We keep getting asked by arena and stadium crews for a flying camera they can own instead of hiring. They already have the four winches, or buy them elsewhere. What I need from you is the unit that hangs on the four ropes and points the camera. We'd build about 12 a year, each to order for one customer. We're a machine shop with a sheet-metal corner. There's no money for moulds or press tools, and two fitters do all the assembly. Build cost should stay under £30,000 without camera and lens.

It carries a 2/3-inch box camera (3/8-16 base threads) with a wide B4 zoom, 5.5 kg with all its extras. It must turn round endlessly, look from 45° up to 20° past straight down, and hold the horizon level. I want 360°/s on every axis, reached within a third of a second, and a steady picture with no play. The ropes are 5 mm, pull up to 1.2 kN each, rise up to 35° and break at 12 kN. They can leave in any direction within 90° either side of their corner. One has a fibre in it for live HD out and sync back. The winches ramp at up to 3 m/s², and the camera should hang free through that. An emergency stop is about 1 g and mustn't break anything.

It flies over people, in rain too. There's a separate safety line overhead, and I want a second hold wherever one fastening or link could let go. It carries its own 26 V supply for four hours at 120 W, and the crew must be able to swap power without unhooking it. Keep it under 40 kg so two riggers can lift it. For transport the top part should fit a case 600 mm square inside, with the camera part packed separately.

The designer's answer:

**What the ropes and the swing ask**

The ropes carry the unit but can't keep it level, and every winch ramp throws it about. At 3 m/s² a free pendulum settles at atan(3/9.81) = 17° and, undamped, first swings to twice that, 34°. So the camera needs three driven axes: pan, roll to hold the horizon, and tilt.

I could bolt those axes straight to the rope carrier. Then every lean of the carrier enters the shot, and the motors must hold it off all day. A long counterweighted spar would resist the lean, but it adds ballast and length. I hang the head in a free cardan joint 47 mm under the carrier, with rubber washers under the pin heads to calm it. Gravity does the coarse levelling and the motors do the rest.

The cardan needs a stop. A crown on the neck meets a 20 mm rubber ring under the frame at 45° when the head swings diagonally, and at 48° along a pin axis. That leaves 11° beyond the 34° swing.

**The carrier**

The frame is a 20 mm plate, 428 mm square, cut out to a hub, a thin rim and two diagonal spokes 28 mm wide. One rope at 1.2 kN and 35° lifts its corner with 688 N, 258 mm from the spoke's root, where an M6 hole for a safety bond leaves 23 mm of width. That is 178 N m. A 10 mm plate has 23 × 10²/6 = 383 mm³ there and would see about 465 MPa, and a sideways pull would add up to 194 MPa: more than the 500 MPa or so at which 7075 yields. A 20 mm plate has 23 × 20²/6 = 1,533 mm³ and sees 116 MPa, or 213 MPa with the sideways pull. Aluminium 6061 yields at about 275 MPa, which leaves too little in hand over people, so the frame is 7075.

Each rope pulls on a swivelling stud in a milled lug. A sideways pull puts about 2.7 kN of shear on the front of the lug's two M8 screws, so they must clamp by friction, at 16 kN or more on unpainted faces. A bare 13 mm head over the 9 mm hole would press the soft 5052 deck with 16,000/69 = 232 MPa, right at its limit. A 15 mm hardened washer brings that to 141 MPa.

Four hours at 120 W is 480 Wh. One 300 Wh pack falls short and two give five hours. They lie flat, one each side of the middle, and slide out through two hatches in the rear of the hood. Each has its own fuse and ideal diode, so one runs the unit while the other is changed. The hood is one folded blank of 1 mm sheet. The radio and fibre boxes are printed in nylon, which needs no mould.

**Balance before torque**

A single cranked arm drops from the pan drive to a roll drive behind the camera. A fork carries the camera between two pods. An arm on one side leaves the view open, but its weight would pull the pan axis off plumb. I rake the arm 10.5° forward under the cardan, so that camera and pods in front balance arm and roll drive behind. I estimate the hanging mass within 4 mm of the axis and about 509 mm down, a lean of under 0.5°. The camera slide moves 20 mm either way to trim tilt, the cradle tray moves up and down, and the dovetail moves sideways for roll.

Belts or gears would allow smaller motors, but 0.1° of backlash moves the aim 87 mm at 50 m. All three axes get frameless torque motors on the shaft, with 19-bit encoders. Reaching 360°/s in a third of a second takes 19 rad/s²:

- Pan: about 0.47 kg m² needs 9 N m; the motor peaks at 14.
- Roll: 11.5 kg taken at 0.15 m needs 4.9 N m; the motor peaks at 10.
- Tilt: 6.1 kg taken at 0.15 m needs 2.6 N m; the motor peaks at 6.5.

Balanced axes need no brakes. Rubber buffers end roll and tilt, and index pins lock them for transport.

Pan runs on two 50 mm angular-contact bearings with centres 50 mm apart. Roll has two 40 mm ones side by side. The rolling mass taken at the tilt axis gives 11.5 × 9.81 × 0.345 = 39 N m at their middle, about 3.3 kN a bearing over their 12 mm centres, against a static rating of roughly 10 kN. Tilt has a deep-groove bearing in each pod.

**Shells without moulds**

Carbon would make the lightest arm and fork, but it needs moulds and lay-up that 12 units a year can't repay within £30,000. I mill each as two open aluminium half shells with 3 mm edge walls, closed on hollow tenons. The 39 N m puts only about 3 MPa on the arm's foot. The two fork halves are the same piece, and so are the two pods, which saves programs and fixtures. The mass limit allows this: my budget is 29.5 kg, and milled shells may bring it to about 33.5 kg.

Elsewhere, round pieces are turned, sheet pieces laser-cut, and most housings milled from solid. That suits a dozen a year and puts bearing seats and threads into one piece.

**Leads through turning joints**

Endless pan rules out a cable loop, so a capsule slip ring with two coax channels sits in the hollow pan shaft. A printed tube from the pan deck turns its rotor by two flats and keeps the leads off the standing shaft. Power and control run on through the arm, the roll shaft and the fork. Holes pass the plugs, and slit grommets close them. The camera's video lead hangs outside in a slack loop. From the slip ring, video climbs to a converter on the hood and leaves by the fibre in the rope.

**Over people, in rain**

The safety line runs under the sheave of a block, which is hooked to an M12 eye in a post on two M8 screws. Two 4 mm steel ropes bond the frame to the ring above the pan drive, past cardan, neck and rubber isolators. Each end fitting is rated 10 kN, against about 210 N of hanging weight. If the pan or roll locknut loosens, the steel encoder ring screwed on behind it holds the shaft. The lens has its own lanyard. A spring pin below each antenna's nut keeps it on, and another, through bridge and rod, backs the set screw of each lens-servo rod.

Covers close on foam gaskets with spacers that limit the squeeze. V-rings seal the pan and roll shafts, and pan deck, arm, roll housing and controller box drain.

**Building and servicing it**

The fitters bond the rotors and the pan and roll stators first, then build pan drive, neck cage, arm, roll drive, fork and cradle. Leads are drawn through with their plugs on before the covers shut. Camera and lens go on, and tilt is balanced before roll. The head joins the carrier by four screws, two bonds and three plugs, and comes off there for transport.

**Verdicts**

- Payload 5.5 kg: met for torque. Camera, lens and servos take 4 kg. With 1.5 kg more at 0.15 m, tilt needs 3.2 N m of its 6.5 and roll 5.6 of its 10. With slide and rods about 4.4 kg moves, which trims 4.4 × 9.81 × 0.02 = 0.9 N m, so the other 1.5 kg must sit near the axes.
- View: met when hanging plumb, 57.5° up and 29.5° past straight down. At the peak of a 34° swing in line with the lens, a straight-down shot can run out by about 4.5°, one 20° past straight down by about 24.5°, and one 45° up by about 21.5°. More travel needs a longer arm to clear the lens: must the full view hold at the peak of a ramp too?
- Endless pan: met. Horizon: met, with ±60° of roll against 34° of swing.
- 360°/s within a third of a second: to be tested; on estimated inertias the motors reach it.
- Steady picture and rain: to be tested.
- Hanging free at 3 m/s²: met only while the carrier leans no more than 11°. Missed beyond that, where the crown can touch its rubber; the model's pose, 11° about each pin, already leans the carrier 15.5°. The cardan must hang lower, with a crown that still clears the upper yoke at the steeper angle; how far depends on the carrier's greatest lean, which has to be worked out.
- Emergency stop: met on estimate, and to be tested. I estimate 3 kN on a cardan pin, 5.7 mm from the cross: 100 MPa in its 12 mm spigot, where stainless 303 yields at about 240. A diagonal hit lands on one horn of the crown. A horn 6 mm thick would see roughly 530 MPa and may bend, as 7075 yields near 500. The horns are 9 mm thick. At the root they taper to 6.8 mm, where a 6 mm horn would have 4.9 mm, for 530 × 4.9/6.8 = 382 MPa at most.
- Rope pull 1.2 kN: met on estimate, and to be tested. A pull in line with the spoke puts about 116 MPa in the frame. A sideways pull, 983 N level at 35°, adds up to 983 × 258/(20 × 28²/6) = 97 MPa, less what the rim takes. The two make 213 MPa at most, under half the yield of 7075. That leaves out the notch at the M6 hole and fatigue, which I must still work out before release. Rope directions: met, ±90° at each stud.
- Second hold: met for antennas and lens-servo rods. The load path from the ropes down to the pan drive has one too, but its strength isn't shown: the bonds hang slack, so the head would drop before they catch it. The jerk on them and their M6 end screws has to be calculated, and the screws made bigger if it asks for that, before anything flies. Partly missed elsewhere: each lens servo is held on its rod by one clamp, and a cracked shaft, arm or fork has no second line. Each rod must be 6 mm longer, with a cross pin through its front end that a loose servo can't pass. The cradle needs a steel rope to the pan body, slack enough for full roll and tilt and strong enough for the fall which that slack allows. Its run clear of lens and arm, and the load of that fall, have to be worked out. No rope can pass the pan shaft, so each one is proof-loaded with 2.1 kN, ten times the hanging weight, and then crack-tested before it is built in.
- Four hours: met, five. Power swap: met.
- Mass under 40 kg: met on estimate, 29.5 to 33.5 kg, or 35 with the other 1.5 kg of payload; to be weighed.
- 600 mm case: met in plan, about 520 × 500 mm without ropes, shackles and loose leads. With the rod antenna on, the top part is about 650 mm tall: is the case that high inside?
- Live HD out and sync back: provided for, to be tested.
- £30,000: not costed. Bought parts and shop hours have to be priced before the first order is taken.

The model that follows doesn't have the lower cardan, the cradle's steel rope and the longer servo rods with their end pins yet. All three must be in it before a unit is released.

design.py (build123d, millimetres) builds the pieces and their assembly, and ends with product, the parts list, where each made piece names the folder of its shop programs. Its other words: bodies: what moves as one, the first standing still; joins: how the copies of a body hold; joints: a tree, each at 0 in the pose drawn; stops: copies that meet at the end of a range; couples: gears, screws, belts and cables; cables: drawn only; order: each copy with the way it comes from, and how far; show: about six seconds of the product at work; stands: false if it is held, hung or bolted down; mounted: what a wall, door or bench holds; part_of: the larger machine; yearly: how many are made in a year; spec: the ratings, loads, sizes and flows of such a product; drives: what moves each axis; tools: tool points with their payload. Part 1 of 5:

FILE: design.py
"""Flying unit of a four-rope stadium camera: dolly, safety block, cardan, neck, and a direct-drive pan, roll and tilt head."""
from collections import defaultdict, namedtuple
from functools import cache
from math import acos, asin, atan2, cos, degrees, hypot, pi, radians, sin, tan

from build123d import *


# ---------------------------------------------------------------- pose
DOLLY_YAW, SWING_POSE, SWAY_POSE = -36, 11, 11
ROLL_POSE, TILT_POSE = -4, -52
TETHER_SWING, TETHER_LEAN, BLOCK_YAW = 17, -2, 27
ROPES = ((45, 92, 35), (135, 152, 28), (225, 292, 29), (315, 313, 33))      # corner, bearing and rise of each rope, on the dolly
ROPE_D, ROPE_SHOWN = 5, (1700, 1600, 2400, 2400)
ANCHOR_RANGE = 90      # a rope's bearing, either side of its corner
SAFETY_RISES, SAFETY_SHOWN = (29, 11), 1750

# ---------------------------------------------------------------- dolly: z = 0 at the hood's rim
HOOD_BASE, HOOD_TOP, HOOD_SKIRT, HOOD_H = 430, 270, 88, 188
SHEET, BEND_R, SEAM, SEAM_CORD = 1, 2, 0.3, 8
FRAME_W, FRAME_T, FRAME_RIM, FRAME_SPOKE, FRAME_HUB = 427.8, 20, 9, 28, 110      # load frame
DECK_T = 1
LUG_L, LUG_W, LUG_T, LUG_EYE = 88, 28, 14, 326
LUG_SCREW, LUG_BOLTS = 8, (41, 74)      # two screws of class 12.9, this far behind the eye
LUG_WASHER = (15, 8.4, 1.6)      # hardened, to spread each screw's preload over the soft deck
STUD_D, STUD_EYE, STUD_L = 16, 11, 36
STUD_JOURNAL, BUSH_WALL, STUD_PLAY, KEEPER_D, KEEPER_L = 14, 1, 0.3, 3, 16      # each stud swivels in two flanged bushes
POST_T, POST_WAIST, POST_HEAD, POST_FOOT, POST_BOLT_X = 20, 12, 34, (78, 14), 29      # king post
PACK, PACK_X, BUMPER_D = (90, 240, 56), 125, 24      # battery packs, and the rubber that presses each one home
HATCH, HATCH_X, HATCH_LAP, THUMB_D = (150, 59), 99, (22, 6), 16      # two windows in the rear skirt for packs and fuses
STRAP_W, STRAP_FOOT, TRAY_LIP, PAD_T = 40, 22, 22, 3
POWER_BOARD, POWER_Y, PACK_PLUG = (120, 72), 156, (47, 18)
POWER_PLUGS = {"stop switch": (0, 18), "trunk": (0, -24), "charge": (44, -2), "radio": (30, -29), "fibre": (-22, -29)}
BOARD_T, BOARD_EDGE = 1.6, 4
RADIO_W, PRINT_WALL, RADIO_PANEL, RADIO_BANDS = 70, 2.5, (54, 44), (24, 42, 56)
RADIO_SIDE = ((-135, 188), (-172, 218), (-256, 116), (-228, 58), (-215, 58), (-215, 88))
MODEM = (44, 70, 20)
FIBRE_CASE, FIBRE_AT, CONVERTER_T = (100, 72, 30), (20, 57), 27
RAIL_X, RAIL_Y, RAIL_W, RAIL_T, RAIL_LIFT, RAIL_FEET = (-88, 156), -100, 24, 4, 13, (-72, 72)
ANTENNA_X, ANTENNA_L, WHIP_X, WHIP_L = 110, 292, 146, 62
ANTENNA_PIN = (2, 12, 11.5)      # diameter, length, and depth below the rail's top: it keeps the nut on
SWITCH_AT, TRUNK_AT, GENLOCK_AT, CHARGE_AT = (-62, 10), (24, 98), (-24, 98), (120, -176)

# ---------------------------------------------------------------- rigging
SHACKLE_WIRE, SHACKLE_JAW, SHACKLE_L = 8, 17, 36
LINK_WIRE, LINK_W, LINK_L, LINK_GAP, LINK_OPEN = 7, 18, 56, 9.5, 11.4
THIMBLE_WIRE, THIMBLE_R, THIMBLE_L = 6, 7, 44
EYE_WIRE, EYE_R, EYE_H = 12, 15, 26
CARABINER_WIRE, CARABINER_L, CARABINER_R, GATE_AT, GATE_GAP, GATE_L = 10, 100, (29, 15), 27, 13.5, 20
SWIVEL_L, SWIVEL_EYE, SWIVEL_WIRE = 76, 10.5, 7
CHEEK_T, CHEEK_GAP, CHEEK_R, CHEEK_CROWN, CHEEK_FOOT = 3, 22, 64, 14, 26
SHEAVE_Z, SHEAVE_D, SHEAVE_ROOT, SHEAVE_W = 128, 116, 100, 18
HEAD_BOLT_Z, HEAD_BOLT_Y, CHEEK_SLOT, BLOCK_STRAP = 36, 12, (5, 54), (50, 18, 2)

# ---------------------------------------------------------------- cardan and neck: heights along the pan axis
CARDAN_Z, YOKE_H, YOKE_W, YOKE_L, YOKE_GAP, YOKE_BASE = 621, 47, 32, 66, 46.3, 5
CROWN_D, CROWN_H, CROWN_WALL, CROWN_LIP, CROWN_FLOOR, CROWN_NOTCH = 108, 38, 9, 5, 2, (36, 22)
CUSHION_BORE, CUSHION_T = 76, 20      # the crown meets a rubber ring of 90 Shore A under the frame
CROSS_W, CROSS_T = 44, 24
PIN_D, PIN_HEAD, PIN_HEAD_T, DAMPER_T = 16, 32, 5, 2
SPIGOT_D, SPIGOT_L = 12, 5      # each pin enters the cross with a spigot, which takes the shear off its thread
NECK_W, NECK_T, NECK_LOW_Z, NECK_POST_AT, NECK_POST_D, NECK_WINDOW = 100, 10, 506, 39, 12, 44
NECK_TOP_Z = CARDAN_Z - YOKE_H - CROWN_FLOOR - NECK_T
BOND_D, BOND_AT, TERMINAL_T, TERMINAL_L = 4, 48, 3, 40      # two steel ropes bond the head to the frame, past cardan and neck
RING_D, RING_T, RING_LOW_Z, RING_TOP_Z, CAGE_PCD, CAGE_POST_D = 92, 10, 415, 485, 74, 10
ISOLATOR_D, ISOLATOR_NECK, ISOLATOR_T, ISOLATOR_FREE = 17, 12, 11, 12.5      # fitted and free height

# ---------------------------------------------------------------- pan and roll drives: z = 0 between body and motor, +x toward the arm
Drive = namedtuple("Drive", "stator air rotor bore race inner hollow stub stub_pcd top plate_pcd shoulder nut_z sensor_z lead_x")
PAN = Drive(stator=130, air=84, rotor=60, bore=50, race=72, inner=58, hollow=32, stub=56, stub_pcd=43, top=72, plate_pcd=88, shoulder=-4, nut_z=-66, sensor_z=-74, lead_x=52)
ROLL = Drive(stator=110, air=72, rotor=52, bore=40, race=62, inner=48, hollow=22, stub=50, stub_pcd=37, top=58, plate_pcd=78, shoulder=-3, nut_z=-27, sensor_z=-31, lead_x=42.5)
RACE_W, NUT_T, TRACK_T = 12, 8, 4      # bearings, locknuts and encoder rings
PLATE_T, STATOR_Z, STATOR_L, ROTOR_L, CUP_WALL, CUP_FLANGE, FLANGE_TOP = 5, 10, 28, 22, 4, 8, 11
READHEAD, READHEAD_PITCH = (12, 26, 9), 18
DRIVER_BOARD, DRIVER_X, SPACER_L = (44, 84), -24, 13
PLUG_X, BUS_Y, MOTOR_Y, ENCODER_AT, GYRO_AT = 13, 20, -20, (-8, 32), (-18.6, 3.4)      # headers on the driver board
FIT, LOOSE, BOND, PILOT, SHIM = 0.04, 0.2, 0.12, 2, 0.3      # play of bored seats, of milled ones and of bonded ones; depth of pilots; shim
COVER_T, GASKET_T, GASKET_GAP, LIMITER_D = 2, 3, 2, 5      # covers seat on spacers and squeeze their foam by a third
LEAD_D, LEAD_BORE, WEEP_D = 15, 4, 3      # a lead's hole passes its plug, and a slit grommet shuts it; each room drains at its lowest point

# ---------------------------------------------------------------- head
PAN_Z, PAN_BODY_D, PAN_BODY_H, PAN_DECK_D, PAN_DECK_H = 345, 104, 70, 136, 30
CAN_X, CAN_D, GYRO_D, GYRO_L = -74, 42, 30, 52
SLIP_L, SLIP_FLANGE, SLIP_ROTOR_D, SLIP_STUB, SLIP_FLATS = 44, 3, 14, 8, 11      # the slip ring's rotor ends in a stub with two drive flats
TUBE_D, TUBE_BORE, TUBE_PLAY, TUBE_END_GAP, TUBE_MOUTH = 26, 22, 0.4, 1.5, 10      # torque tube from the pan deck to that stub
TUBE_LEG, TUBE_LEG_ANGLE, TUBE_SCREW_R, TUBE_PEG_R, TUBE_PEG = (10, 3), 68, 46, 39, 3
RAKE = 10.5      # the arm is raked forward about the cardan, so that the panned mass lies on the pan axis and the neck hangs plumb instead of leaning
ARM_W, ARM_START, ARM_END, ARM_BACK, ARM_FRONT, ARM_VENT = 70, 78, 80, 392, 330, 26
ARM_OUTER, ARM_INNER, SHOULDER_R = (ARM_BACK, 160, 100), (ARM_FRONT, 145, 60), (30, 55)
ARM_RIBS = ((236, 277, 45), (288, 225, 45), (342, 168, 38))
SHELL_WALL, SHELL_FLOOR, SHELL_LEDGE, SHELL_EDGE, BOSS_D, TENON_L = 3, 2.5, 8, 10, 12, 36
ROLL_BODY_W, ROLL_BODY_DROP, ROLL_BODY_TAPER = 104, 56, 4
HUB_D, HUB_T, HUB_TENON = 112, 6, (80, 24)
FORK_SHIFT, SIDE_TRIM = 11, 5      # to balance roll, the fork sits off its hub, away from the tilt motor, and the dovetail moves sideways in slots
FORK_BACK, FORK_TIP, FORK_HALF, FORK_W, FORK_H, FORK_R = 268, 72, 148, 48, 56, (66, 26)
FORK_RIBS = ((160, 124, 90), (232, 112, 45))
POD_Y, POD_H, POD_NOSE, POD_T, POD_COVER_H, POD_SHOULDER = 90, 104, -33, 60, 25, 22
TILT_STATOR, TILT_AIR, TILT_ROTOR, STATOR_PROUD, CLAMP_T = 90, 58, 40, 0.4, 3      # the stator stands proud of the pod, under its clamp
TILT_STATOR_Z = POD_T + STATOR_PROUD - STATOR_L
TILT_BORE, TILT_RACE, TILT_INNER, TILT_HOLLOW, POD_LIP, RETAINER_T = 25, 47, 32, LEAD_D, 3, 4
TILT_RECESS, TILT_WEB = 32, 8      # the tilt shaft is hollowed from the motor's side, and shut toward the weather
ROLL_RANGE, TILT_DOWN, TILT_UP = 60, 130, 47      # this lens is longer than the room under the pan deck, and is stopped short of it even when the buffer yields
TILT_UP_SHORT = 90      # second place of the upper buffer, for a lens 65 shorter
STOP_R, STOP_H, ROLL_LUG, TILT_LUG, LOCK_R, LOCK_ANGLE = 41, 9, 14, 7, 42, 65      # milled lugs, by half their angle
BUFFER_W, BUFFER_T, BUFFER_ARC, BUFFER_PEG, BUFFER_BORE = 16, 8, 52, 42, 9.7      # a lug meets the end of a rubber arc of 90 Shore A, bonded and pegged on a screw's head
BOX, BOX_AT, BOX_WALL = (154, 68, 41), (219, 316), 3
CONTROL_BOARD, CONTROL_X, BOX_WINDOW_X = (88, 54), 26, -33
CONTACT_Z, MATED_H = 3, 17.5
TRUNK_PLUG, BRANCH_PLUGS = (-8, 19), {"pan": (-2, -19), "roll": (22, 13), "tilt": (22, 1), "cradle": (22, -11)}

# ---------------------------------------------------------------- cradle and payload: the lens looks along -x
SIDE_Y, SIDE_T, SIDE_R = 74, 6, 52
TRAY_X, TRAY_Z, TRAY_H, BASE_T = (-14, 70), -130, 27, 4
SLIDE_SET, LIFT, LIFT_TRIM = 33, 18, 12      # tilt is balanced as set; from here the slide goes 20 either way, and the tray up or down in slots
SLIDE_Z, SLIDE_T, SLIDE_W, SLIDE_X, DOVETAIL, JAW_L, CLAMP_X = -72, 10, 56, (-62, 104), 60, 60, 40
CAMERA_X, CAMERA_W, CAMERA_TOP, ADAPTER_X, ADAPTER_W, ADAPTER_TOP = (-25, 140), 96, 75, 50, 70, 136
LENS_FRONT, LENS_HOOD, LENS_D, LENS_CORE = -296, (95, 76), 86, 76
ROD_D, ROD_Y, ROD_Z, ROD_L, BRIDGE_T = 15, 30, -85, 96, 14      # 15 mm lightweight support standard
MODULE, RING_TEETH, PINION_TEETH, LENS_RING_W = 0.8, 110, 40, 20
LENS_AXES = (("iris", -64, -1), ("zoom", -88, 1), ("focus", -112, -1))      # rear face of each ring; side of its servo
SERVO_T, SERVO_W = 22, 28

# ---------------------------------------------------------------- holes and outlines
UP, DOWN, EAST, WEST, NORTH, SOUTH = (0, 0, 1), (0, 0, -1), (1, 0, 0), (-1, 0, 0), (0, 1, 0), (0, -1, 0)
STANDING, HANGING = (Align.CENTER, Align.CENTER, Align.MIN), (Align.CENTER, Align.CENTER, Align.MAX)
PITCH = {3: 0.5, 4: 0.7, 5: 0.8, 6: 1, 8: 1.25, 10: 1.5, 12: 1.75}
CLEARANCE = {3: 3.4, 4: 4.5, 5: 5.5, 6: 6.6, 8: 9, 10: 11, 12: 13.5}
UNC, UNC_PITCH, FINE = 9.525, 25.4 / 16, 0.75      # 3/8-16 camera thread; pitch of panel threads
Holes = namedtuple("Holes", "kind d out points depth blind head sunk pitch", defaults=(False, 0, 0, 0))


def drilled(d, out, points, depth, blind=False):
    return Holes("drill", d, out, tuple(points), depth, blind)


def reamed(d, out, points, depth, blind=False):
    return Holes("ream", d, out, tuple(points), depth, blind)


def clear(m, out, points, depth):
    return drilled(CLEARANCE[m], out, points, depth)


def countersunk(m, out, points, depth):
    return Holes("sink", CLEARANCE[m], out, tuple(points), depth, head=2.24 * m)


def counterbored(d, out, points, depth, head, sunk):
    return Holes("bore", d, out, tuple(points), depth, head=head, sunk=sunk)


def tapped(m, out, points, depth, blind=True, pitch=None):
    return Holes("tap", m, out, tuple(points), depth, blind, pitch=pitch or PITCH[m])


def pilot_hole(h):
    """Diameter and full depth of the drill that opens a hole."""
    if h.kind == "tap":
        return round(h.d - h.pitch, 2), h.depth + 3 * h.pitch * h.blind
    return (h.d - 0.2, h.depth + h.blind) if h.kind == "ream" else (h.d, h.depth)


def on(z, points):
    return [(p[0], p[1], z) for p in points]


def polar(r, angle):
    return r * cos(radians(angle)), r * sin(radians(angle))


def bolt_circle(pcd, count, start=0):
    return [polar(pcd / 2, start + 360 * k / count) for k in range(count)]


def corners(w, h, x=0, y=0):
    return [(x + i * w / 2, y + j * h / 2) for i in (-1, 1) for j in (-1, 1)]


def board_holes(size, x=0, y=0):
    return corners(size[0] - 2 * BOARD_EDGE, size[1] - 2 * BOARD_EDGE, x, y)


def outline(*points):
    """A polygon; a third number rounds that corner."""
    with BuildSketch() as shape:
        turning = sum(a[0] * b[1] - b[0] * a[1] for a, b in zip(points, points[1:] + points[:1]))
        Polygon(*[p[:2] for p in (points if turning > 0 else points[::-1])], align=None)
        for x, y, r in [p for p in points if len(p) == 3]:
            fillet(shape.vertices().sort_by_distance((x, y, 0))[0], r)
    return shape.sketch


def profile(*points):
    """Half the section of a round piece, from (diameter, z); a third number chamfers that corner."""
    at, rim = [Vector(p[0] / 2, p[1]) for p in points], []
    for k, p in enumerate(points):
        rim += [at[k] + (q - at[k]).normalized() * p[2] for q in (at[k - 1], at[(k + 1) % len(at)])] if len(p) == 3 else [at[k]]
    return Plane.XZ * outline(*[(v.X, v.Y) for v in rim])


def inset(shape, by, corner=0):
    """An outline drawn in on all sides, with the corner radius that the cutter leaves."""
    faces = []
    for face in shape.faces():
        wire = face.outer_wire().offset_2d(-by - corner)
        faces.append(Face(wire.offset_2d(corner) if corner else wire))
    return Sketch([f if f.normal_at().Z > 0 else -f for f in faces])


def belt(a, ra, b, rb):
    """Two circles and the tangents between them."""
    lean, way = degrees(acos((ra - rb) / hypot(b[0] - a[0], b[1] - a[1]))), degrees(atan2(b[1] - a[1], b[0] - a[0]))
    rim = lambda centre, r, turn: Vector(centre) + Vector(polar(r, way + turn))
    with BuildSketch() as shape:
        with BuildLine():
            ThreePointArc(rim(b, rb, -lean), rim(b, rb, 0), rim(b, rb, lean))
            Line(rim(b, rb, lean), rim(a, ra, lean))
            ThreePointArc(rim(a, ra, lean), rim(a, ra, 180), rim(a, ra, -lean))
            Line(rim(a, ra, -lean), rim(b, rb, -lean))
        make_face()
    return shape.sketch


def sector(start, end):
    """The outline of a stop lug or a buffer, between two angles."""
    with BuildSketch() as shape:
        with BuildLine():
            inner = CenterArc((0, 0), STOP_R - BUFFER_W / 2, start, end - start)
            outer = CenterArc((0, 0), STOP_R + BUFFER_W / 2, start, end - start)
            Line(inner @ 0, outer @ 0)
            Line(inner @ 1, outer @ 1)
        make_face()
    return shape.sketch


def layer(shape, z0, z1, mode=Mode.ADD):
    extrude(Pos(0, 0, z0) * shape, z1 - z0, dir=UP, mode=mode)


@cache
def hole_shape(h):
    d, deep = pilot_hole(h)
    mouth = {"sink": [(h.head, 0), (d, (d - h.head) / 2)], "bore": [(h.head, 0), (h.head, -h.sunk), (d, -h.sunk)]}.get(h.kind, [(h.d, 0)])
    foot = [(d, -h.depth), (d, -deep)] if deep > h.depth else []
    with BuildPart() as hole:
        revolve(profile((0, 0), *mouth, (h.d, -h.depth), *foot, (0, -deep - 0.3 * d * h.blind)), Axis.Z)
    return hole.part


def drill(table):
    for h in table.values():
        add([Plane(p, z_dir=h.out) * hole_shape(h._replace(out=UP, points=())) for p in h.points], mode=Mode.SUBTRACT)


@cache
def make_ring(outside, bore, length, edge=0):
    """Spacer, sleeve or washer, standing on z = 0."""
    with BuildPart() as ring:
        with BuildSketch():
            Circle(outside / 2)
            Circle(bore / 2, mode=Mode.SUBTRACT)
        extrude(amount=length)
        if edge:
            chamfer(ring.edges().filter_by(GeomType.CIRCLE), edge)
    return ring.part


def post_holes(m, length, depth):
    return {"top": tapped(m, UP, [(0, 0, length)], depth), "foot": tapped(m, DOWN, [(0, 0, 0)], depth)}


def post(d, holes):
    length = holes["top"].points[0][2]
    with BuildPart() as bar:
        revolve(profile((0, 0), (d, 0, 0.4), (d, length, 0.4), (0, length)), Axis.Z)
        drill(holes)
    return bar.part


@cache
def make_board(size, pegs=()):
    with BuildPart() as board:
        with BuildSketch():
            RectangleRounded(*size, BOARD_EDGE)
            with Locations(board_holes(size)):
                Circle(1.6, mode=Mode.SUBTRACT)
            for peg in pegs:
                with Locations(peg):
                    Circle(1.5, mode=Mode.SUBTRACT)
        extrude(amount=BOARD_T)
    return board.part


def make_power_board():
    return make_board(POWER_BOARD)


def make_controller_board():
    return make_board(CONTROL_BOARD)


def make_driver_board():
    return make_board(DRIVER_BOARD, tuple((PLUG_X + 4.32, y) for y in (BUS_Y - 2.35, BUS_Y + 2.35, MOTOR_Y)))      # pegs of Micro-Fit 3.0 headers


# ================================================================ dolly
LUG_POINTS = [polar(LUG_EYE - back, corner) for corner, _, _ in ROPES for back in LUG_BOLTS]
YOKE_POINTS = corners(YOKE_L - 10, 18)
UPPER_YOKE_POINTS = [(y, x) for x, y in YOKE_POINTS]
POST_POINTS, BOND_POINTS = [(s * POST_BOLT_X, 0) for s in (-1, 1)], [(s * BOND_AT, BOND_AT) for s in (-1, 1)]
PACK_STOPS = [(s * PACK_X, (PACK[1] + BUMPER_D) / 2 - 1) for s in (-1, 1)]
SKIRT_SCREWS = (-120, 120)
DECK_Z = FRAME_T + DECK_T


def skirt_points(out, width):
    return [(out[0] * width / 2 + out[1] * s, out[1] * width / 2 + out[0] * s, FRAME_T / 2) for s in SKIRT_SCREWS]


FRAME_HOLES = {"lugs": clear(LUG_SCREW, UP, on(FRAME_T, LUG_POINTS), FRAME_T), "yoke": clear(5, UP, on(FRAME_T, UPPER_YOKE_POINTS), FRAME_T),
               "post": clear(8, DOWN, on(0, POST_POINTS), FRAME_T), "bonds": tapped(6, DOWN, on(0, BOND_POINTS), 12), "packs": tapped(4, UP, on(FRAME_T, PACK_STOPS), 10),
               **{out: tapped(4, out, skirt_points(out, FRAME_W), FRAME_RIM, False) for out in (EAST, WEST, NORTH, SOUTH)}}


@cache
def make_frame():
    """Two diagonal spokes carry the head from the rope lugs; the rim carries the hood."""
    edge, gap = FRAME_W / 2 - FRAME_RIM, FRAME_SPOKE * sin(pi / 4)
    with BuildPart() as frame:
        with BuildSketch():
            RectangleRounded(FRAME_W, FRAME_W, 6)
            near = FRAME_HUB / 2
            with PolarLocations(0, 4):
                add(outline((near, gap - near, 20), (edge, gap - edge, 8), (edge, edge - gap, 8), (near, near - gap, 20)), mode=Mode.SUBTRACT)
        extrude(amount=FRAME_T)
        drill(FRAME_HOLES)
    return frame.part


STRAP_SPAN = PACK[0] + 1
STRAP_SCREWS = [(s * (STRAP_SPAN / 2 + STRAP_FOOT - 8), 0) for s in (-1, 1)]
CLINCH_POINTS = [(s * PACK_X + x, y) for s in (-1, 1) for x, y in STRAP_SCREWS]
CLINCH_D, STANDOFF_D, STANDOFF_L = 5.4, 4.2, 8


@cache
def make_deck():
    with BuildPart() as deck:
        with BuildSketch():
            RectangleRounded(FRAME_W - 2, FRAME_W - 2, 6)
            for d, points in ((CLEARANCE[8], POST_POINTS), (CLEARANCE[LUG_SCREW], LUG_POINTS), (CLEARANCE[5], UPPER_YOKE_POINTS + PACK_STOPS), (CLINCH_D, CLINCH_POINTS),
                              (STANDOFF_D, board_holes(POWER_BOARD, 0, POWER_Y)), (12.4, [TRUNK_AT, GENLOCK_AT, CHARGE_AT])):
                with Locations(points):
                    Circle(d / 2, mode=Mode.SUBTRACT)
        extrude(amount=DECK_T)
    return deck.part


LUG_HOLES = {"bushes": reamed(STUD_JOURNAL + 2 * BUSH_WALL, UP, [(0, 0, 0)], LUG_T), "bolts": tapped(LUG_SCREW, UP, [(-back, 0, 0) for back in LUG_BOLTS], LUG_T, False)}


@cache
def make_rope_lug():
    with BuildPart() as lug:
        with BuildSketch():
            add(outline((0, -LUG_W / 2), (0, LUG_W / 2), (-LUG_L, LUG_W / 2, 4), (-LUG_L, -LUG_W / 2, 4)))
            Circle(LUG_W / 2)
        extrude(amount=-LUG_T)
        drill(LUG_HOLES)
    return lug.part


STUD_SEAT, STUD_TAIL = LUG_T + 2 * BUSH_WALL + STUD_PLAY, STUD_L - 6
KEEPER_Z = STUD_TAIL + 2
STUD_HOLES = {"pin": drilled(8.2, EAST, [(STUD_D / 2, 0, -STUD_EYE)], STUD_D), "keeper": drilled(KEEPER_D, EAST, [(4, 0, KEEPER_Z)], 8)}
STUD_THREAD = (10, PITCH[10], STUD_TAIL, STUD_SEAT + 1.8)


@cache
def make_rope_stud():
    """Turns with its rope: the nut seats on the journal's shoulder, clear of the bushes, and a spring pin through the tail keeps it on."""
    foot, journal = -STUD_EYE - 11, STUD_JOURNAL - 0.06
    with BuildPart() as stud:
        revolve(profile((0, foot), (STUD_D, foot, 2), (STUD_D, 0), (journal, 0), (journal, STUD_SEAT, 0.3), (10, STUD_SEAT), (10, STUD_TAIL - 1), (8, STUD_TAIL), (8, STUD_L, 0.6), (0, STUD_L)), Axis.Z)
        drill(STUD_HOLES)
    return stud.part


POST_H = HOOD_H - SHEET - DECK_Z
KING_POST_HOLES = {"eye": tapped(12, UP, [(0, 0, POST_H)], 24), "foot": tapped(8, DOWN, on(0, POST_POINTS), POST_FOOT[1], False)}


@cache
def make_king_post():
    """Stands on two screws, so that it can't turn with the safety eye."""
    toe, waist, neck = POST_FOOT[0] / 2, POST_WAIST / 2, POST_H - POST_HEAD
    side = [(toe, 0), (toe, POST_FOOT[1], 3), (waist, POST_FOOT[1], 16), (waist, neck - 12, 20), (POST_T / 2, neck, 20), (POST_T / 2, POST_H)]
    with BuildPart() as king_post:
        extrude(Plane.XZ * outline(*side, *[(-p[0], *p[1:]) for p in side[::-1]]), POST_T / 2, both=True)
        drill(KING_POST_HOLES)
    return king_post.part


SLOPE_RUN, SLOPE_RISE = (HOOD_BASE - HOOD_TOP) / 2, HOOD_H - HOOD_SKIRT
HOOD_BENDS = (degrees(atan2(SLOPE_RISE, SLOPE_RUN)), degrees(atan2(SLOPE_RUN, SLOPE_RISE)))
SETBACKS = [(BEND_R + SHEET) * tan(radians(a / 2)) for a in HOOD_BENDS]
TOP_HALF, SLOPE_L, SKIRT_L = HOOD_TOP / 2 - SETBACKS[0], hypot(SLOPE_RUN, SLOPE_RISE) - sum(SETBACKS), HOOD_SKIRT - SETBACKS[1]
SLOPE_HALVES = (TOP_HALF - SHEET, HOOD_BASE / 2 - SHEET - 1)
SKIRT_HALF = HOOD_BASE / 2 - SHEET - SEAM
SLOPE = Pos(0, -(HOOD_BASE + HOOD_TOP) / 4, (HOOD_H + HOOD_SKIRT) / 2) * Rot(HOOD_BENDS[0], 0, 0)      # middle of the front slope
FIBRE_SEAT = Plane((-HOOD_BASE / 2, *FIBRE_AT), x_dir=SOUTH, z_dir=WEST).location
RADIO_POINTS, MODEM_Y, GROMMET_Y = corners(RADIO_W - 13, 96), 14, -44
MODEM_POINTS = [(0, MODEM_Y + s * 25) for s in (-1, 1)]
FIBRE_POINTS, SPOUT_D = corners(FIBRE_CASE[0] - 12, 40), LEAD_D + 4
HATCHES = [Plane((s * HATCH_X, HOOD_BASE / 2, DECK_Z + HATCH[1] / 2), x_dir=WEST, z_dir=NORTH).location for s in (-1, 1)]
HATCH_POINTS, HATCH_NUT_D = [(s * (HATCH[0] + HATCH_LAP[0]) / 2, HATCH[1] / 4) for s in (-1, 1)], 7.1


def moved(place, points):
    return [tuple((place * Pos(*p)).position) for p in points]


def heading(place, way=UP):
    return tuple((place * Pos(*way)).position - place.position)


HOOD_HOLES = {"eye": clear(12, UP, [(0, 0, HOOD_H)], SHEET), "switch": drilled(22.4, UP, on(HOOD_H, [SWITCH_AT]), SHEET),
              "rail": clear(5, UP, [(x, RAIL_Y, HOOD_H) for x in RAIL_FEET], SHEET),
              "radio": clear(3, heading(SLOPE), moved(SLOPE, on(0, RADIO_POINTS + MODEM_POINTS)), SHEET),
              "grommet": drilled(LEAD_D, heading(SLOPE), moved(SLOPE, [(0, GROMMET_Y, 0)]), SHEET),
              "fibre": clear(3, WEST, moved(FIBRE_SEAT, on(0, FIBRE_POINTS)), SHEET),
              "spout": drilled(SPOUT_D + 0.6, WEST, moved(FIBRE_SEAT, [(0, 0, 0)]), SHEET),
              "hatches": drilled(HATCH_NUT_D, NORTH, [p for hatch in HATCHES for p in moved(hatch, HATCH_POINTS)], SHEET),
              **{out: clear(4, out, skirt_points(out, HOOD_BASE), SHEET) for out in (EAST, WEST, NORTH, SOUTH)}}


@cache
def make_hood():
    """One blank: the top, and on each side a slope and a skirt."""
    with BuildPart() as side:
        edge = Pos(0, TOP_HALF, HOOD_H)
        for angle, length, bend, near, far in ((HOOD_BENDS[0], SLOPE_L, SLOPE_HALVES[0], *SLOPE_HALVES), (HOOD_BENDS[1], SKIRT_L, SLOPE_HALVES[1], SKIRT_HALF, SKIRT_HALF)):
            pivot = edge * Pos(0, 0, -BEND_R - SHEET)
            revolve(edge * (Plane.XZ * outline((-bend, 0), (bend, 0), (bend, -SHEET), (-bend, -SHEET))), Axis(pivot.position, WEST), angle)
            edge = pivot * Rot(-angle, 0, 0) * Pos(0, 0, BEND_R + SHEET)
            extrude(edge * outline((-near, 0), (near, 0), (far, length), (-far, length)), -SHEET)
            edge = edge * Pos(0, length, 0)
    with BuildPart() as hood:
        with Locations((0, 0, HOOD_H)):
            Box(2 * TOP_HALF, 2 * TOP_HALF, SHEET, align=HANGING)
        with PolarLocations(0, 4):
            add(side.part)
        with Locations(HATCHES):
            Box(*HATCH, 4 * SHEET, mode=Mode.SUBTRACT)
        drill(HOOD_HOLES)
    return hood.part


def hatch_plan():
    """A hatch laps its window at the top and the sides; the gap at its foot drains."""
    half, top, foot = HATCH[0] / 2 + HATCH_LAP[0], HATCH[1] / 2 + HATCH_LAP[1], -HATCH[1] / 2 - 1.5
    return outline((-half, foot, 4), (half, foot, 4), (half, top, 4), (-half, top, 4))


@cache
def make_hatch():
    return cover(hatch_plan(), HATCH_POINTS, 4)


@cache
def make_hatch_gasket():
    half, top = HATCH[0] / 2, HATCH[1] / 2
    return gasket(hatch_plan(), outline((-half, -HATCH[1]), (half, -HATCH[1]), (half, top), (-half, top)), HATCH_POINTS, HATCH_NUT_D)


TRAY_SPAN, TRAY_W = PACK[1] + 2 * BEND_R, PACK[0] - 20
STRAP_H = PACK[2] + PAD_T - 1      # the foam pad is squeezed by a third


@cache
def make_battery_tray():
    """The pack slides in from the rear, against the lip; a rubber bumper on a thumb screw stands behind it."""
    half, big, rear = TRAY_SPAN / 2, BEND_R + SHEET, PACK[1] / 2
    with BuildPart() as tray:
        extrude(Plane.YZ * outline((-half - SHEET, TRAY_LIP), (-half - SHEET, 0, big), (rear, 0), (rear, SHEET), (-half, SHEET, BEND_R), (-half, TRAY_LIP)), TRAY_W / 2, both=True)
        with BuildSketch():
            Rectangle(STRAP_SPAN + 2 * STRAP_FOOT, STRAP_W)
            with Locations(STRAP_SCREWS):
                Circle(CLEARANCE[4] / 2, mode=Mode.SUBTRACT)
        extrude(amount=SHEET)
    return tray.part


@cache
def make_battery_strap():
    half, big = STRAP_SPAN / 2, BEND_R + SHEET
    right = [(half, STRAP_H, BEND_R), (half, 0, big), (half + STRAP_FOOT, 0), (half + STRAP_FOOT, SHEET), (half + SHEET, SHEET, BEND_R), (half + SHEET, STRAP_H + SHEET, big)]
    with BuildPart() as strap:
        extrude(Plane.XZ * outline(*right, *[(-p[0], *p[1:]) for p in right[::-1]]), STRAP_W / 2, both=True)
        drill({"feet": clear(5, UP, on(SHEET, STRAP_SCREWS), SHEET)})
    return strap.part


COAX_PORTS = [(RADIO_W / 2, -166, 194), (RADIO_W / 2, -176, 184)]


@cache
def make_radio_pod():
    """A radome on the front slope, open toward the hood."""
    crown, brow, chin = RADIO_SIDE[1:4]
    whole = outline((-120, 176), (*crown, 12), (*brow, 12), (*chin, 8), (-200, chin[1]))
    with BuildPart() as pod:
        extrude(Plane.YZ * whole, RADIO_W / 2, both=True)
        fillet([e for f in pod.faces().filter_by(Axis.X) for e in f.edges()], 4)
        extrude(Plane.YZ * inset(whole, PRINT_WALL), RADIO_W / 2 - PRINT_WALL, both=True, mode=Mode.SUBTRACT)
        up, down = (Vector(0, *p) - Vector(0, *brow) for p in (crown, chin))
        with BuildSketch(Plane((0, *brow), x_dir=EAST, z_dir=Vector(EAST).cross(up))):
            with Locations([(0, at) for at in RADIO_BANDS]):
                SlotOverall(RADIO_W - 10, 4)
        extrude(amount=1)
        with BuildSketch(Plane(Vector(0, *brow) + down / 2, x_dir=EAST, z_dir=down.cross(Vector(EAST)))):
            RectangleRounded(*RADIO_PANEL, 5)
        extrude(amount=-1, mode=Mode.SUBTRACT)
        with BuildSketch(Plane(SLOPE)):
            with Locations(RADIO_POINTS):
                RectangleRounded(10, 9, 2)
        extrude(amount=14)
        extrude(Plane.YZ * outline((0, HOOD_H), RADIO_SIDE[0], RADIO_SIDE[5], (RADIO_SIDE[4][0], 0), (0, 0)), RADIO_W, both=True, mode=Mode.SUBTRACT)
        drill({"screws": drilled(2.3, heading(SLOPE, DOWN), moved(SLOPE, on(0, RADIO_POINTS)), 10, True), "coax": drilled(4, EAST, COAX_PORTS, PRINT_WALL)})
    return pod.part


@cache
def make_fibre_case():
    """Carries the fibre converter; its spout lines the hole in the hood."""
    w, h, deep = FIBRE_CASE
    with BuildPart() as case:
        with BuildSketch() as rim:
            RectangleRounded(w, h, 6)
        extrude(amount=deep)
        layer(inset(rim.sketch, PRINT_WALL), PRINT_WALL, deep, Mode.SUBTRACT)
        with Locations(FIBRE_POINTS):
            Cylinder(4.5, deep, align=STANDING)
        Cylinder(SPOUT_D / 2, 4, align=HANGING)
        drill({"screws": drilled(3.6, UP, on(deep, FIBRE_POINTS), deep), "spout": drilled(LEAD_D, UP, [(0, 0, PRINT_WALL)], 8)})
    return case.part


@cache
def make_antenna_rail():
    with BuildPart() as rail:
        with BuildSketch():
            with Locations((sum(RAIL_X) / 2, 0)):
                RectangleRounded(RAIL_X[1] - RAIL_X[0], RAIL_W, 8)
            for x, d in ((RAIL_FEET[0], CLEARANCE[5]), (RAIL_FEET[1], CLEARANCE[5]), (ANTENNA_X, 10.4), (WHIP_X, 6.4)):
                with Locations((x, 0)):
                    Circle(d / 2, mode=Mode.SUBTRACT)
        extrude(amount=RAIL_T)
    return rail.part


# ================================================================ safety block: the shackle pin is the origin, y is up
HEAD_BOLTS = [(s * HEAD_BOLT_Y, HEAD_BOLT_Z) for s in (-1, 1)]
BLOCK_HEAD_HOLES = {"bolts": clear(5, UP, on(CHEEK_GAP / 2, HEAD_BOLTS), CHEEK_GAP), "pin": drilled(8.2, UP, [(0, 0, STUD_D / 2)], STUD_D)}
SHEAVE_BORE, SHEAVE_RACE, SHEAVE_INNER, SHEAVE_RACE_W = 15, 35, 21.4, 11      # bearing 6202
SHEAVE_HOLES = {"lightening": drilled(22, UP, on(SHEAVE_W / 2, bolt_circle(68, 6, 30)), SHEAVE_W)}


@cache
def make_block_cheek():
    with BuildPart() as cheek:
        with BuildSketch():
            add(belt((0, SHEAVE_Z), CHEEK_R, (0, HEAD_BOLT_Z + 6), CHEEK_FOOT))
            add(belt((0, SHEAVE_Z), CHEEK_R, (0, SHEAVE_Z + 2 * CHEEK_CROWN), CHEEK_R - CHEEK_CROWN))
            with Locations((0, SHEAVE_Z)):
                Circle(4.2, mode=Mode.SUBTRACT)
            with Locations(HEAD_BOLTS):
                Circle(CLEARANCE[5] / 2, mode=Mode.SUBTRACT)
            with Locations((0, SHEAVE_Z - 14 - CHEEK_SLOT[1] / 2)):
                SlotOverall(*CHEEK_SLOT[::-1], rotation=90, mode=Mode.SUBTRACT)
        extrude(amount=CHEEK_T)
    return cheek.part


@cache
def make_block_strap():
    with BuildPart() as strap:
        with BuildSketch():
            with Locations((0, HEAD_BOLT_Z)):
                RectangleRounded(*BLOCK_STRAP[:2], 4)
            with Locations(HEAD_BOLTS):
                Circle(CLEARANCE[5] / 2, mode=Mode.SUBTRACT)
        extrude(amount=BLOCK_STRAP[2])
    return strap.part


@cache
def make_block_head():
    side = outline((-11, -11, 9), (11, -11, 9), (11, 13), (26, 54, 4), (-26, 54, 4), (-11, 13))
    with BuildPart() as head:
        with BuildSketch() as shape:
            add(side)
            fillet(shape.vertices().filter_by_position(Axis.Y, 12, 14), 8)
        extrude(amount=CHEEK_GAP / 2, both=True)
        with Locations((0, 0, (STUD_D + CHEEK_GAP) / 2), (0, 0, -(STUD_D + CHEEK_GAP) / 2)):
            Box(60, 24, CHEEK_GAP, mode=Mode.SUBTRACT)
        drill(BLOCK_HEAD_HOLES)
    return head.part


GROOVE_W, CLIP_GROOVE = 6, (37, SHEAVE_RACE_W / 2, SHEAVE_RACE_W / 2 + 1.6)      # circlip DIN 472 35 x 1.5


@cache
def make_sheave():
    w, seat, tight = SHEAVE_W / 2, -SHEAVE_RACE_W / 2, SHEAVE_RACE - 0.01
    with BuildPart() as sheave:
        revolve(profile((30, -w), (SHEAVE_D, -w, 1), (SHEAVE_D, -GROOVE_W), (SHEAVE_ROOT, -GROOVE_W / 2), (SHEAVE_ROOT, GROOVE_W / 2), (SHEAVE_D, GROOVE_W),
                        (SHEAVE_D, w, 1), (tight, w, 0.5), (tight, CLIP_GROOVE[2]), CLIP_GROOVE[::2], CLIP_GROOVE[:2], (tight, CLIP_GROOVE[1]), (tight, seat), (30, seat)), Axis.Z)
        drill(SHEAVE_HOLES)
    return sheave.part


@cache
def make_sheave_axle():
    end, seat = CHEEK_GAP / 2, -SHEAVE_RACE_W / 2
    with BuildPart() as axle:
        revolve(profile((8.2, -end), (20, -end, 0.4), (20, seat), (SHEAVE_BORE, seat), (SHEAVE_BORE, end - 0.2, 0.5), (8.2, end - 0.2)), Axis.Z)
    return axle.part


def make_axle_spacer():
    return make_ring(20, SHEAVE_BORE + 0.2, (CHEEK_GAP - SHEAVE_RACE_W) / 2, 0.3)


# ================================================================ cardan and neck
BUSH_D = PIN_D + 2 * BUSH_WALL
YOKE_HOLES = {"foot": tapped(5, SOUTH, [(x, -YOKE_H, z) for x, z in YOKE_POINTS], 16), "bushes": reamed(BUSH_D, EAST, [(YOKE_L / 2, 0, 0)], YOKE_L)}


@cache
def make_yoke():
    """The pins lie along x, the foot toward -y."""
    with BuildPart() as yoke:
        with BuildSketch(Plane.YZ):
            Circle(YOKE_W / 2)
            Rectangle(YOKE_H, YOKE_W, align=(Align.MAX, Align.CENTER))
        extrude(amount=YOKE_L / 2, both=True)
        floor, half = YOKE_BASE - YOKE_H, YOKE_GAP / 2
        layer(outline((-half, floor), (half, floor), (half, YOKE_W), (-half, YOKE_W)), -YOKE_W, YOKE_W, Mode.SUBTRACT)
        drill(YOKE_HOLES)
    return yoke.part


GRUB_SLANT, GRUB_MOUTH, GRUB_L = 60, (19.9, 19.9), 12      # a set screw with a brass pad, from each corner, locks a pin
GRUB_HOLES = {f"lock {a}": tapped(4, (*polar(1, a + GRUB_SLANT), 0), moved(Rot(0, 0, a), [GRUB_MOUTH]), 20, False) for a in range(0, 360, 90)}
CROSS_FACES = {out: [(out[0] * CROSS_W / 2, out[1] * CROSS_W / 2, 0)] for out in (EAST, WEST, NORTH, SOUTH)}
SPIGOT_SEATS = {f"seat {k}": drilled(SPIGOT_D, out, at, SPIGOT_L + 1.5, True) for k, (out, at) in enumerate(CROSS_FACES.items(), 1)}
CROSS_HOLES = {**GRUB_HOLES, **SPIGOT_SEATS, **{out: tapped(10, out, at, CROSS_W / 2, False, 1) for out, at in CROSS_FACES.items()}}


@cache
def make_cross():
    with BuildPart() as cross:
        with BuildSketch():
            RectangleRounded(CROSS_W, CROSS_W, 8)
        extrude(amount=CROSS_T / 2, both=True)
        drill(CROSS_HOLES)
    return cross.part


PIN_GRIP = (YOKE_L - CROSS_W) / 2 + 0.75 * DAMPER_T      # the head squeezes the greased damping washer by a quarter
PIN_HOLES = {"spanner": drilled(3, UP, on(PIN_GRIP + PIN_HEAD_T, bolt_circle(20, 2, 60)), 2.5, True)}
PIN_THREAD, PIN_RELIEF = (10, 1, -16.5, -SPIGOT_L - 2), (8.6, -SPIGOT_L - 2, -SPIGOT_L)


@cache
def make_cardan_pin():
    m, spigot, journal, top = PIN_THREAD[0], SPIGOT_D - 0.03, PIN_D - 0.05, PIN_GRIP + PIN_HEAD_T
    with BuildPart() as pin:
        revolve(profile((0, PIN_THREAD[2]), (m, PIN_THREAD[2], 0.8), (m, PIN_RELIEF[1]), PIN_RELIEF[:2], PIN_RELIEF[::2], (spigot, -SPIGOT_L, 0.3), (spigot, 0),
                        (journal, 0, 0.3), (journal, PIN_GRIP), (PIN_HEAD, PIN_GRIP, 0.4), (PIN_HEAD, top, 1), (0, top)), Axis.Z)
        drill(PIN_HOLES)
    return pin.part


CROWN_HOLES = {"screws": clear(5, UP, on(CROWN_FLOOR, YOKE_POINTS), CROWN_FLOOR)}
HORN = ((CROWN_D ** 2 - CROWN_NOTCH[0] ** 2) ** 0.5 / 2, YOKE_H + CROWN_FLOOR - CROWN_H + CROWN_LIP)      # a horn's corner: out from the cardan's centre, and down
CARDAN_RANGE = degrees(asin((YOKE_H - CUSHION_T) / hypot(*HORN)) + atan2(HORN[1], HORN[0]))


@cache
def make_stop_crown():
    """Four horns, whose lips lie flat on the rubber ring when the head has swung 45 degrees toward them."""
    bore, (wide, deep) = CROWN_D - 2 * CROWN_WALL, CROWN_NOTCH
    with BuildPart() as crown:
        revolve(profile((NECK_WINDOW, 0), (88, 0, 0.5), (88, 5), (CROWN_D, 26), (CROWN_D, CROWN_H, CROWN_LIP), (bore, CROWN_H, 0.5), (bore, 24), (76, CROWN_FLOOR), (NECK_WINDOW, CROWN_FLOOR)), Axis.Z)
        with BuildSketch(Plane.XY.offset(CROWN_H)):
            Rectangle(wide, 2 * CROWN_D)
            Rectangle(2 * CROWN_D, wide)
        extrude(amount=-deep, mode=Mode.SUBTRACT)
        drill(CROWN_HOLES)
    return crown.part


def make_cardan_buffer():
    return make_ring(CROWN_D, CUSHION_BORE, CUSHION_T)


NECK_POSTS, CAGE_POSTS = corners(2 * NECK_POST_AT, 2 * NECK_POST_AT), bolt_circle(CAGE_PCD, 8)
NECK_TOP_HOLES = {"posts": countersunk(5, UP, on(NECK_T, NECK_POSTS), NECK_T), "yoke": countersunk(5, DOWN, on(0, YOKE_POINTS), NECK_T)}
NECK_LOW_HOLES = {"posts": countersunk(5, DOWN, on(0, NECK_POSTS), NECK_T), "isolators": drilled(ISOLATOR_NECK, UP, on(NECK_T, CAGE_POSTS[1::2]), NECK_T)}
NECK_POST_HOLES, CAGE_POST_HOLES = post_holes(5, NECK_TOP_Z - NECK_LOW_Z - NECK_T, 12), post_holes(5, RING_TOP_Z - RING_LOW_Z - RING_T, 14)


def neck_plate(holes):
    with BuildPart() as plate:
        with BuildSketch():
            RectangleRounded(NECK_W, NECK_W, 8)
            Circle(NECK_WINDOW / 2, mode=Mode.SUBTRACT)
        extrude(amount=NECK_T)
        drill(holes)
    return plate.part


@cache
def make_neck_top_plate():
    return neck_plate(NECK_TOP_HOLES)


@cache
def make_neck_low_plate():
    return neck_plate(NECK_LOW_HOLES)


@cache
def make_neck_post():
    return post(NECK_POST_D, NECK_POST_HOLES)


@cache
def make_cage_post():
    return post(CAGE_POST_D, CAGE_POST_HOLES)


PAN_BOLTS, SLIP_POINTS, PAN_DOWEL = bolt_circle(PAN.stub_pcd, 6), bolt_circle(44, 3, 30), polar(PAN.stub_pcd / 2, 90)
TOP_RING_HOLES = {"posts": countersunk(5, UP, on(RING_T, CAGE_POSTS[::2]), RING_T), "bolts": clear(5, UP, on(RING_T, CAGE_POSTS[1::2]), RING_T)}
BOND_SEATS = [Plane((*polar(RING_D / 2, a), RING_T / 2), x_dir=UP, z_dir=(*polar(1, a), 0)).location for a in (157.5, 22.5)]      # between two posts

LOW_RING_HOLES = {"posts": countersunk(5, DOWN, on(0, CAGE_POSTS), RING_T), "shaft": countersunk(5, UP, on(RING_T, PAN_BOLTS), RING_T - PILOT),
                  "slip ring": tapped(3, UP, on(RING_T, SLIP_POINTS), RING_T - PILOT, False), "dowel": drilled(4.2, UP, on(RING_T, [PAN_DOWEL]), RING_T - PILOT),
                  **{f"bond {k}": tapped(6, heading(seat), [tuple(seat.position)], 11) for k, seat in enumerate(BOND_SEATS, 1)}}


@cache
def make_top_ring():
    with BuildPart() as ring:
        revolve(profile((50, 0, 1), (RING_D, 0, 1), (RING_D, RING_T, 1), (50, RING_T, 1)), Axis.Z)
        drill(TOP_RING_HOLES)
    return ring.part


@cache
def make_low_ring():
    with BuildPart() as ring:
        revolve(profile((26, PILOT), (PAN.stub, PILOT), (PAN.stub, 0, 0.4), (RING_D, 0, 1), (RING_D, RING_T, 1), (26, RING_T, 0.5)), Axis.Z)
        drill(LOW_RING_HOLES)
    return ring.part


# ================================================================ pieces that pan and roll share
def cup_d(drive):
    return drive.stator + 2 * CUP_WALL


def cup_points(drive):
    return bolt_circle(cup_d(drive) + CUP_FLANGE, 6, 30)


def plate_points(drive):
    return bolt_circle(drive.plate_pcd, 4, 45)


def track_bore(drive):
    return drive.hollow + 2


def track_d(drive):
    return drive.bore + 14


def track_points(drive):
    return bolt_circle(drive.bore - 8, 6)


def readhead_x(track):
    return -(track / 2 + 0.5 + READHEAD[0] / 2)


def readhead_points(track):
    return [(readhead_x(track), s * READHEAD_PITCH / 2) for s in (-1, 1)]


def track_z(drive):
    return drive.nut_z - NUT_T - 1 - TRACK_T


def shaft_thread(drive):
    return drive.bore, 1.5, track_z(drive) + TRACK_T, drive.nut_z + 2


def track_holes(drive):
    return countersunk(3, DOWN, on(0, track_points(drive)), TRACK_T)


def shaft_holes(drive, bolts, dowel):
    return {"bolts": tapped(5, UP, on(drive.top, bolts), 14), "dowel": reamed(4, UP, on(drive.top, [dowel]), 7, True),
            "scale": tapped(3, DOWN, on(track_z(drive) + TRACK_T, track_points(drive)), 7.5)}


def plate_holes(drive):
    return {"body": countersunk(5, UP, on(PLATE_T, plate_points(drive)), PLATE_T), "cup": tapped(3, UP, on(PLATE_T, cup_points(drive)), PLATE_T, False),
            "lead": drilled(LEAD_D, UP, [(drive.lead_x, 0, PLATE_T)], PLATE_T)}


def motor_plate(drive, spigot, deep, lobe=False):
    """Centres the motor cup on the body; on the roll drive its spigot also clamps the bearings, over a shim chosen at assembly."""
    with BuildPart() as plate:
        with BuildSketch():
            add(belt((0, 0), cup_d(drive) / 2 + CUP_FLANGE, (CAN_X, 0), CAN_D / 2 + 2)) if lobe else Circle(cup_d(drive) / 2 + CUP_FLANGE)
        extrude(amount=PLATE_T)
        rim = drive.stator - LOOSE
        revolve(profile((rim - 6, PLATE_T), (rim, PLATE_T), (rim, PLATE_T + 3, 0.3), (rim - 6, PLATE_T + 3)), Axis.Z)
        revolve(profile((0, -deep), (spigot - FIT, -deep, 0.3), (spigot - FIT, 0), (0, 0)), Axis.Z)
        Cylinder(spigot / 2 - 3, 40, mode=Mode.SUBTRACT)
        drill(plate_holes(drive))
    return plate.part


CORD, CORD_SEAT = 1.5, 1.15      # O-ring, squeezed by a quarter
CUP_ROOF = STATOR_Z + STATOR_L + 2


def motor_cup(drive, crown, holes):
    """Holds the stator; the lip of a V-ring on the shaft runs on its crown."""
    d, flange, seat = cup_d(drive), cup_d(drive) + 2 * CUP_FLANGE, STATOR_Z + STATOR_L
    with BuildPart() as cup:
        revolve(profile((drive.stator + 4, PLATE_T), (flange, PLATE_T, 0.4), (flange, FLANGE_TOP, 0.5), (d, FLANGE_TOP), *crown, (drive.stub + 1, CUP_ROOF), (drive.stator - 6, CUP_ROOF),
                        (drive.stator - 6, seat), (drive.stator, seat), (drive.stator, PLATE_T + CORD_SEAT, 0.3), (drive.stator + 4, PLATE_T + CORD_SEAT)), Axis.Z)
        drill(holes)
    return cup.part


ROTOR_Z = STATOR_Z + (STATOR_L - ROTOR_L) / 2


def drive_shaft(drive, holes):
    """From the far end: the scale ring's spigot, locknut thread, journal, shoulder, rotor seat, collar and output stub.
    The steel scale ring is screwed on behind the nut, and would carry the head if the nut let go."""
    end, collar, seat, stub = track_z(drive) + TRACK_T, ROTOR_Z + ROTOR_L, drive.rotor - BOND, drive.stub - FIT
    with BuildPart() as shaft:
        revolve(profile((drive.hollow, end - PILOT, 0.3), (track_bore(drive) - FIT, end - PILOT, 0.3), (track_bore(drive) - FIT, end), (drive.bore, end, 1),
                        (drive.bore, drive.shoulder), (drive.inner - 1, drive.shoulder), (drive.inner - 1, ROTOR_Z - 1), (seat, ROTOR_Z - 1, 0.5), (seat, collar),
                        (drive.rotor + 4, collar), (drive.rotor + 4, collar + 3), (stub, collar + 3), (stub, drive.top, 0.5), (drive.hollow, drive.top, 0.5)), Axis.Z)
        drill(holes)
    return shaft.part


def cover(shape, points, m=3):
    with BuildPart() as plate:
        with BuildSketch():
            add(shape)
            with Locations(points):
                Circle(CLEARANCE[m] / 2, mode=Mode.SUBTRACT)
        extrude(amount=COVER_T)
    return plate.part


def gasket(shape, room, points, limiter=LIMITER_D):
    with BuildPart() as seal:
        with BuildSketch():
            add(shape)
            add(room, mode=Mode.SUBTRACT)
            with Locations(points):
                Circle(limiter / 2, mode=Mode.SUBTRACT)
        extrude(amount=GASKET_T)
    return seal.part


TENON_W = ARM_W - 2 * SHELL_LEDGE
TENON_SCREWS = corners(17, 26, TENON_L / 2 + 1)      # along the tenon from its root, and across


def tenon_holes(root, depth):
    return {out: tapped(5, out, [(root + x, out[1] * TENON_W / 2, z - depth / 2) for x, z in TENON_SCREWS], 9, False) for out in (NORTH, SOUTH)}


def tenon(root, depth, hollow):
    """The hollow stub on which the arm's halves close."""
    end, high = Plane((root + TENON_L, 0, -depth / 2), x_dir=NORTH, z_dir=EAST), depth - 2 * SHELL_WALL - LOOSE
    square = lambda w, h, r: end * outline((-w / 2, -h / 2, r), (w / 2, -h / 2, r), (w / 2, h / 2, r), (-w / 2, h / 2, r))
    extrude(square(TENON_W, high, 2), TENON_L, dir=WEST)
    extrude(square(TENON_W - 18, high - 8, 9), hollow, dir=WEST, mode=Mode.SUBTRACT)


# ================================================================ pan
PAN_LIP = PAN.race - 6
PAN_BODY_HOLES = {"plate": tapped(5, UP, on(0, plate_points(PAN)), 13), "deck": tapped(5, DOWN, on(-PAN_BODY_H, plate_points(PAN)), 13), 
                  **{f"lightening {k}": drilled(11, out, on(z, [polar(PAN.plate_pcd / 2, s * a) for a in (68, 90, 112, 156, 172) for s in (-1, 1)] + [(x, s * 26.5) for x in columns for s in (-1, 1)]), 30, True)
                     for k, (out, z, columns) in enumerate(((UP, 0, (42, 64)), (DOWN, -PAN_BODY_H, (42,))), 1)}, **tenon_holes(ARM_START, PAN_BODY_H)}
DUCT_D = 20
PAN_DUCT, ROLL_DUCT = ARM_START + TENON_L - PAN.lead_x - DUCT_D / 2 + 4, TENON_L + 26


@cache
def make_pan_body():
    """Hangs by its lip on the upper bearing."""
    with BuildPart() as body:
        with BuildSketch() as plan:
            Circle(PAN_BODY_D / 2)
            Rectangle(ARM_START, ARM_W, align=(Align.MIN, Align.CENTER))
            fillet(plan.vertices().filter_by_position(Axis.X, 1, ARM_START - 1), 24)
            with Locations((PAN.lead_x, 0)):
                SlotOverall(2 * DUCT_D, DUCT_D, rotation=90, mode=Mode.SUBTRACT)
        extrude(amount=-PAN_BODY_H)
        revolve(profile((0, 0), (PAN_LIP, 0), (PAN_LIP, PAN.shoulder), (PAN.race, PAN.shoulder), (PAN.race, 0.3 - PAN_BODY_H), (PAN.race + 0.6, -PAN_BODY_H), (0, -PAN_BODY_H)), Axis.Z, mode=Mode.SUBTRACT)
        tenon(ARM_START, PAN_BODY_H, PAN_DUCT)
        drill(PAN_BODY_HOLES)
    return body.part


@cache
def make_pan_plate():
    return motor_plate(PAN, PAN_LIP, 3, lobe=True)


PAN_FACE = CUP_ROOF + 8
PAN_CUP_HOLES = {"flange": clear(3, UP, on(FLANGE_TOP, cup_points(PAN)), FLANGE_TOP - PLATE_T)}


@cache
def make_pan_cup():
    return motor_cup(PAN, [(cup_d(PAN), CUP_ROOF - 3), (cup_d(PAN) - 8, CUP_ROOF + 2), (PAN.stub + 16, CUP_ROOF + 4), (PAN.stub + 13, PAN_FACE), (PAN.stub + 1, PAN_FACE)], PAN_CUP_HOLES)


PAN_SHAFT_HOLES = shaft_holes(PAN, PAN_BOLTS, PAN_DOWEL)


@cache
def make_pan_shaft():
    return drive_shaft(PAN, PAN_SHAFT_HOLES)


PAN_SPACER_L = PAN.shoulder - PAN.nut_z - 2 * RACE_W


def make_outer_spacer():
    return make_ring(PAN.race - 0.2, PAN_LIP + 1, PAN_SPACER_L, 0.3)


def make_inner_spacer():
    return make_ring(PAN.inner - 2, PAN.bore + 0.2, PAN_SPACER_L, 0.3)


PAN_DECK_Z = -PAN_BODY_H - PAN_DECK_H
PAN_COVER_POINTS = [polar(PAN_DECK_D / 2 - 4.5, a) for a in (35, 100, 260, 325)] + [(CAN_X - CAN_D / 2 + 2.5, 0)]
GYRO_POINTS = [(CAN_X, s * 10) for s in (-1, 1)]
TUBE_SCREWS, TUBE_PEGS = ([polar(r, s * TUBE_LEG_ANGLE) for s in (-1, 1)] for r in (TUBE_SCREW_R, TUBE_PEG_R))
DECK_FLANK = degrees(acos((PAN_DECK_D - CAN_D - 4) / 2 / -CAN_X))
DECK_PORTS = [Rot(0, 0, 180 + s * DECK_FLANK) * Pos(PAN_DECK_D / 2, -s * 24, PAN_DECK_Z + 16) * Rot(0, 90, 0) for s in (1, -1)]
PAN_DECK_HOLES = {"body": countersunk(5, DOWN, on(PAN.sensor_z, plate_points(PAN)), 4), "cover": tapped(3, DOWN, on(PAN_DECK_Z, PAN_COVER_POINTS), 7),
                  "sensor and board": tapped(3, DOWN, on(PAN.sensor_z, readhead_points(track_d(PAN)) + board_holes(DRIVER_BOARD, DRIVER_X)), 4, False),
                  "tube": tapped(3, DOWN, on(PAN.sensor_z, TUBE_SCREWS), 4, False), "tube pegs": clear(TUBE_PEG, DOWN, on(PAN.sensor_z, TUBE_PEGS), 4),
                  "gyro": clear(3, DOWN, on(PAN.sensor_z, GYRO_POINTS), 4), "gyro lead": drilled(8, DOWN, [(CAN_X, 0, PAN.sensor_z)], 4),
                  **{name: tapped(8, heading(port), [tuple(port.position)], 5, False, FINE) for name, port in zip(("video", "genlock"), DECK_PORTS)}}


@cache
def pan_deck_plan():
    """The outline of the deck under the pan body, and the room in it."""
    rim = belt((0, 0), PAN_DECK_D / 2, (CAN_X, 0), CAN_D / 2 + 2)
    with BuildSketch() as room:
        add(inset(rim, 5))
        before = room.vertices()
        with Locations(PAN_COVER_POINTS):
            Circle(4.5, mode=Mode.SUBTRACT)
        fillet([v for v in room.vertices() if min(v.distance_to(b) for b in before) > 0.1 and rim.faces()[0].outer_wire().distance_to(v) < 5.01], 4.5)
    return rim, room.sketch


@cache
def make_pan_deck():
    rim, room = pan_deck_plan()
    with BuildPart() as deck:
        layer(rim, PAN_DECK_Z, -PAN_BODY_H)
        revolve(profile((0, -PAN_BODY_H), (PAN.race - LOOSE, -PAN_BODY_H), (PAN.race - LOOSE, PAN.nut_z - LOOSE, 0.3), (0, PAN.nut_z - LOOSE)), Axis.Z)
        layer(room, PAN_DECK_Z, PAN.sensor_z, Mode.SUBTRACT)
        with BuildSketch(Plane.XY.offset(PAN.nut_z)):
            Circle(PAN_LIP / 2)
            with Locations((PAN.lead_x, 0)):
                Circle(DUCT_D / 2)
        extrude(amount=-PAN_DECK_H, mode=Mode.SUBTRACT)
        drill(PAN_DECK_HOLES)
    return deck.part
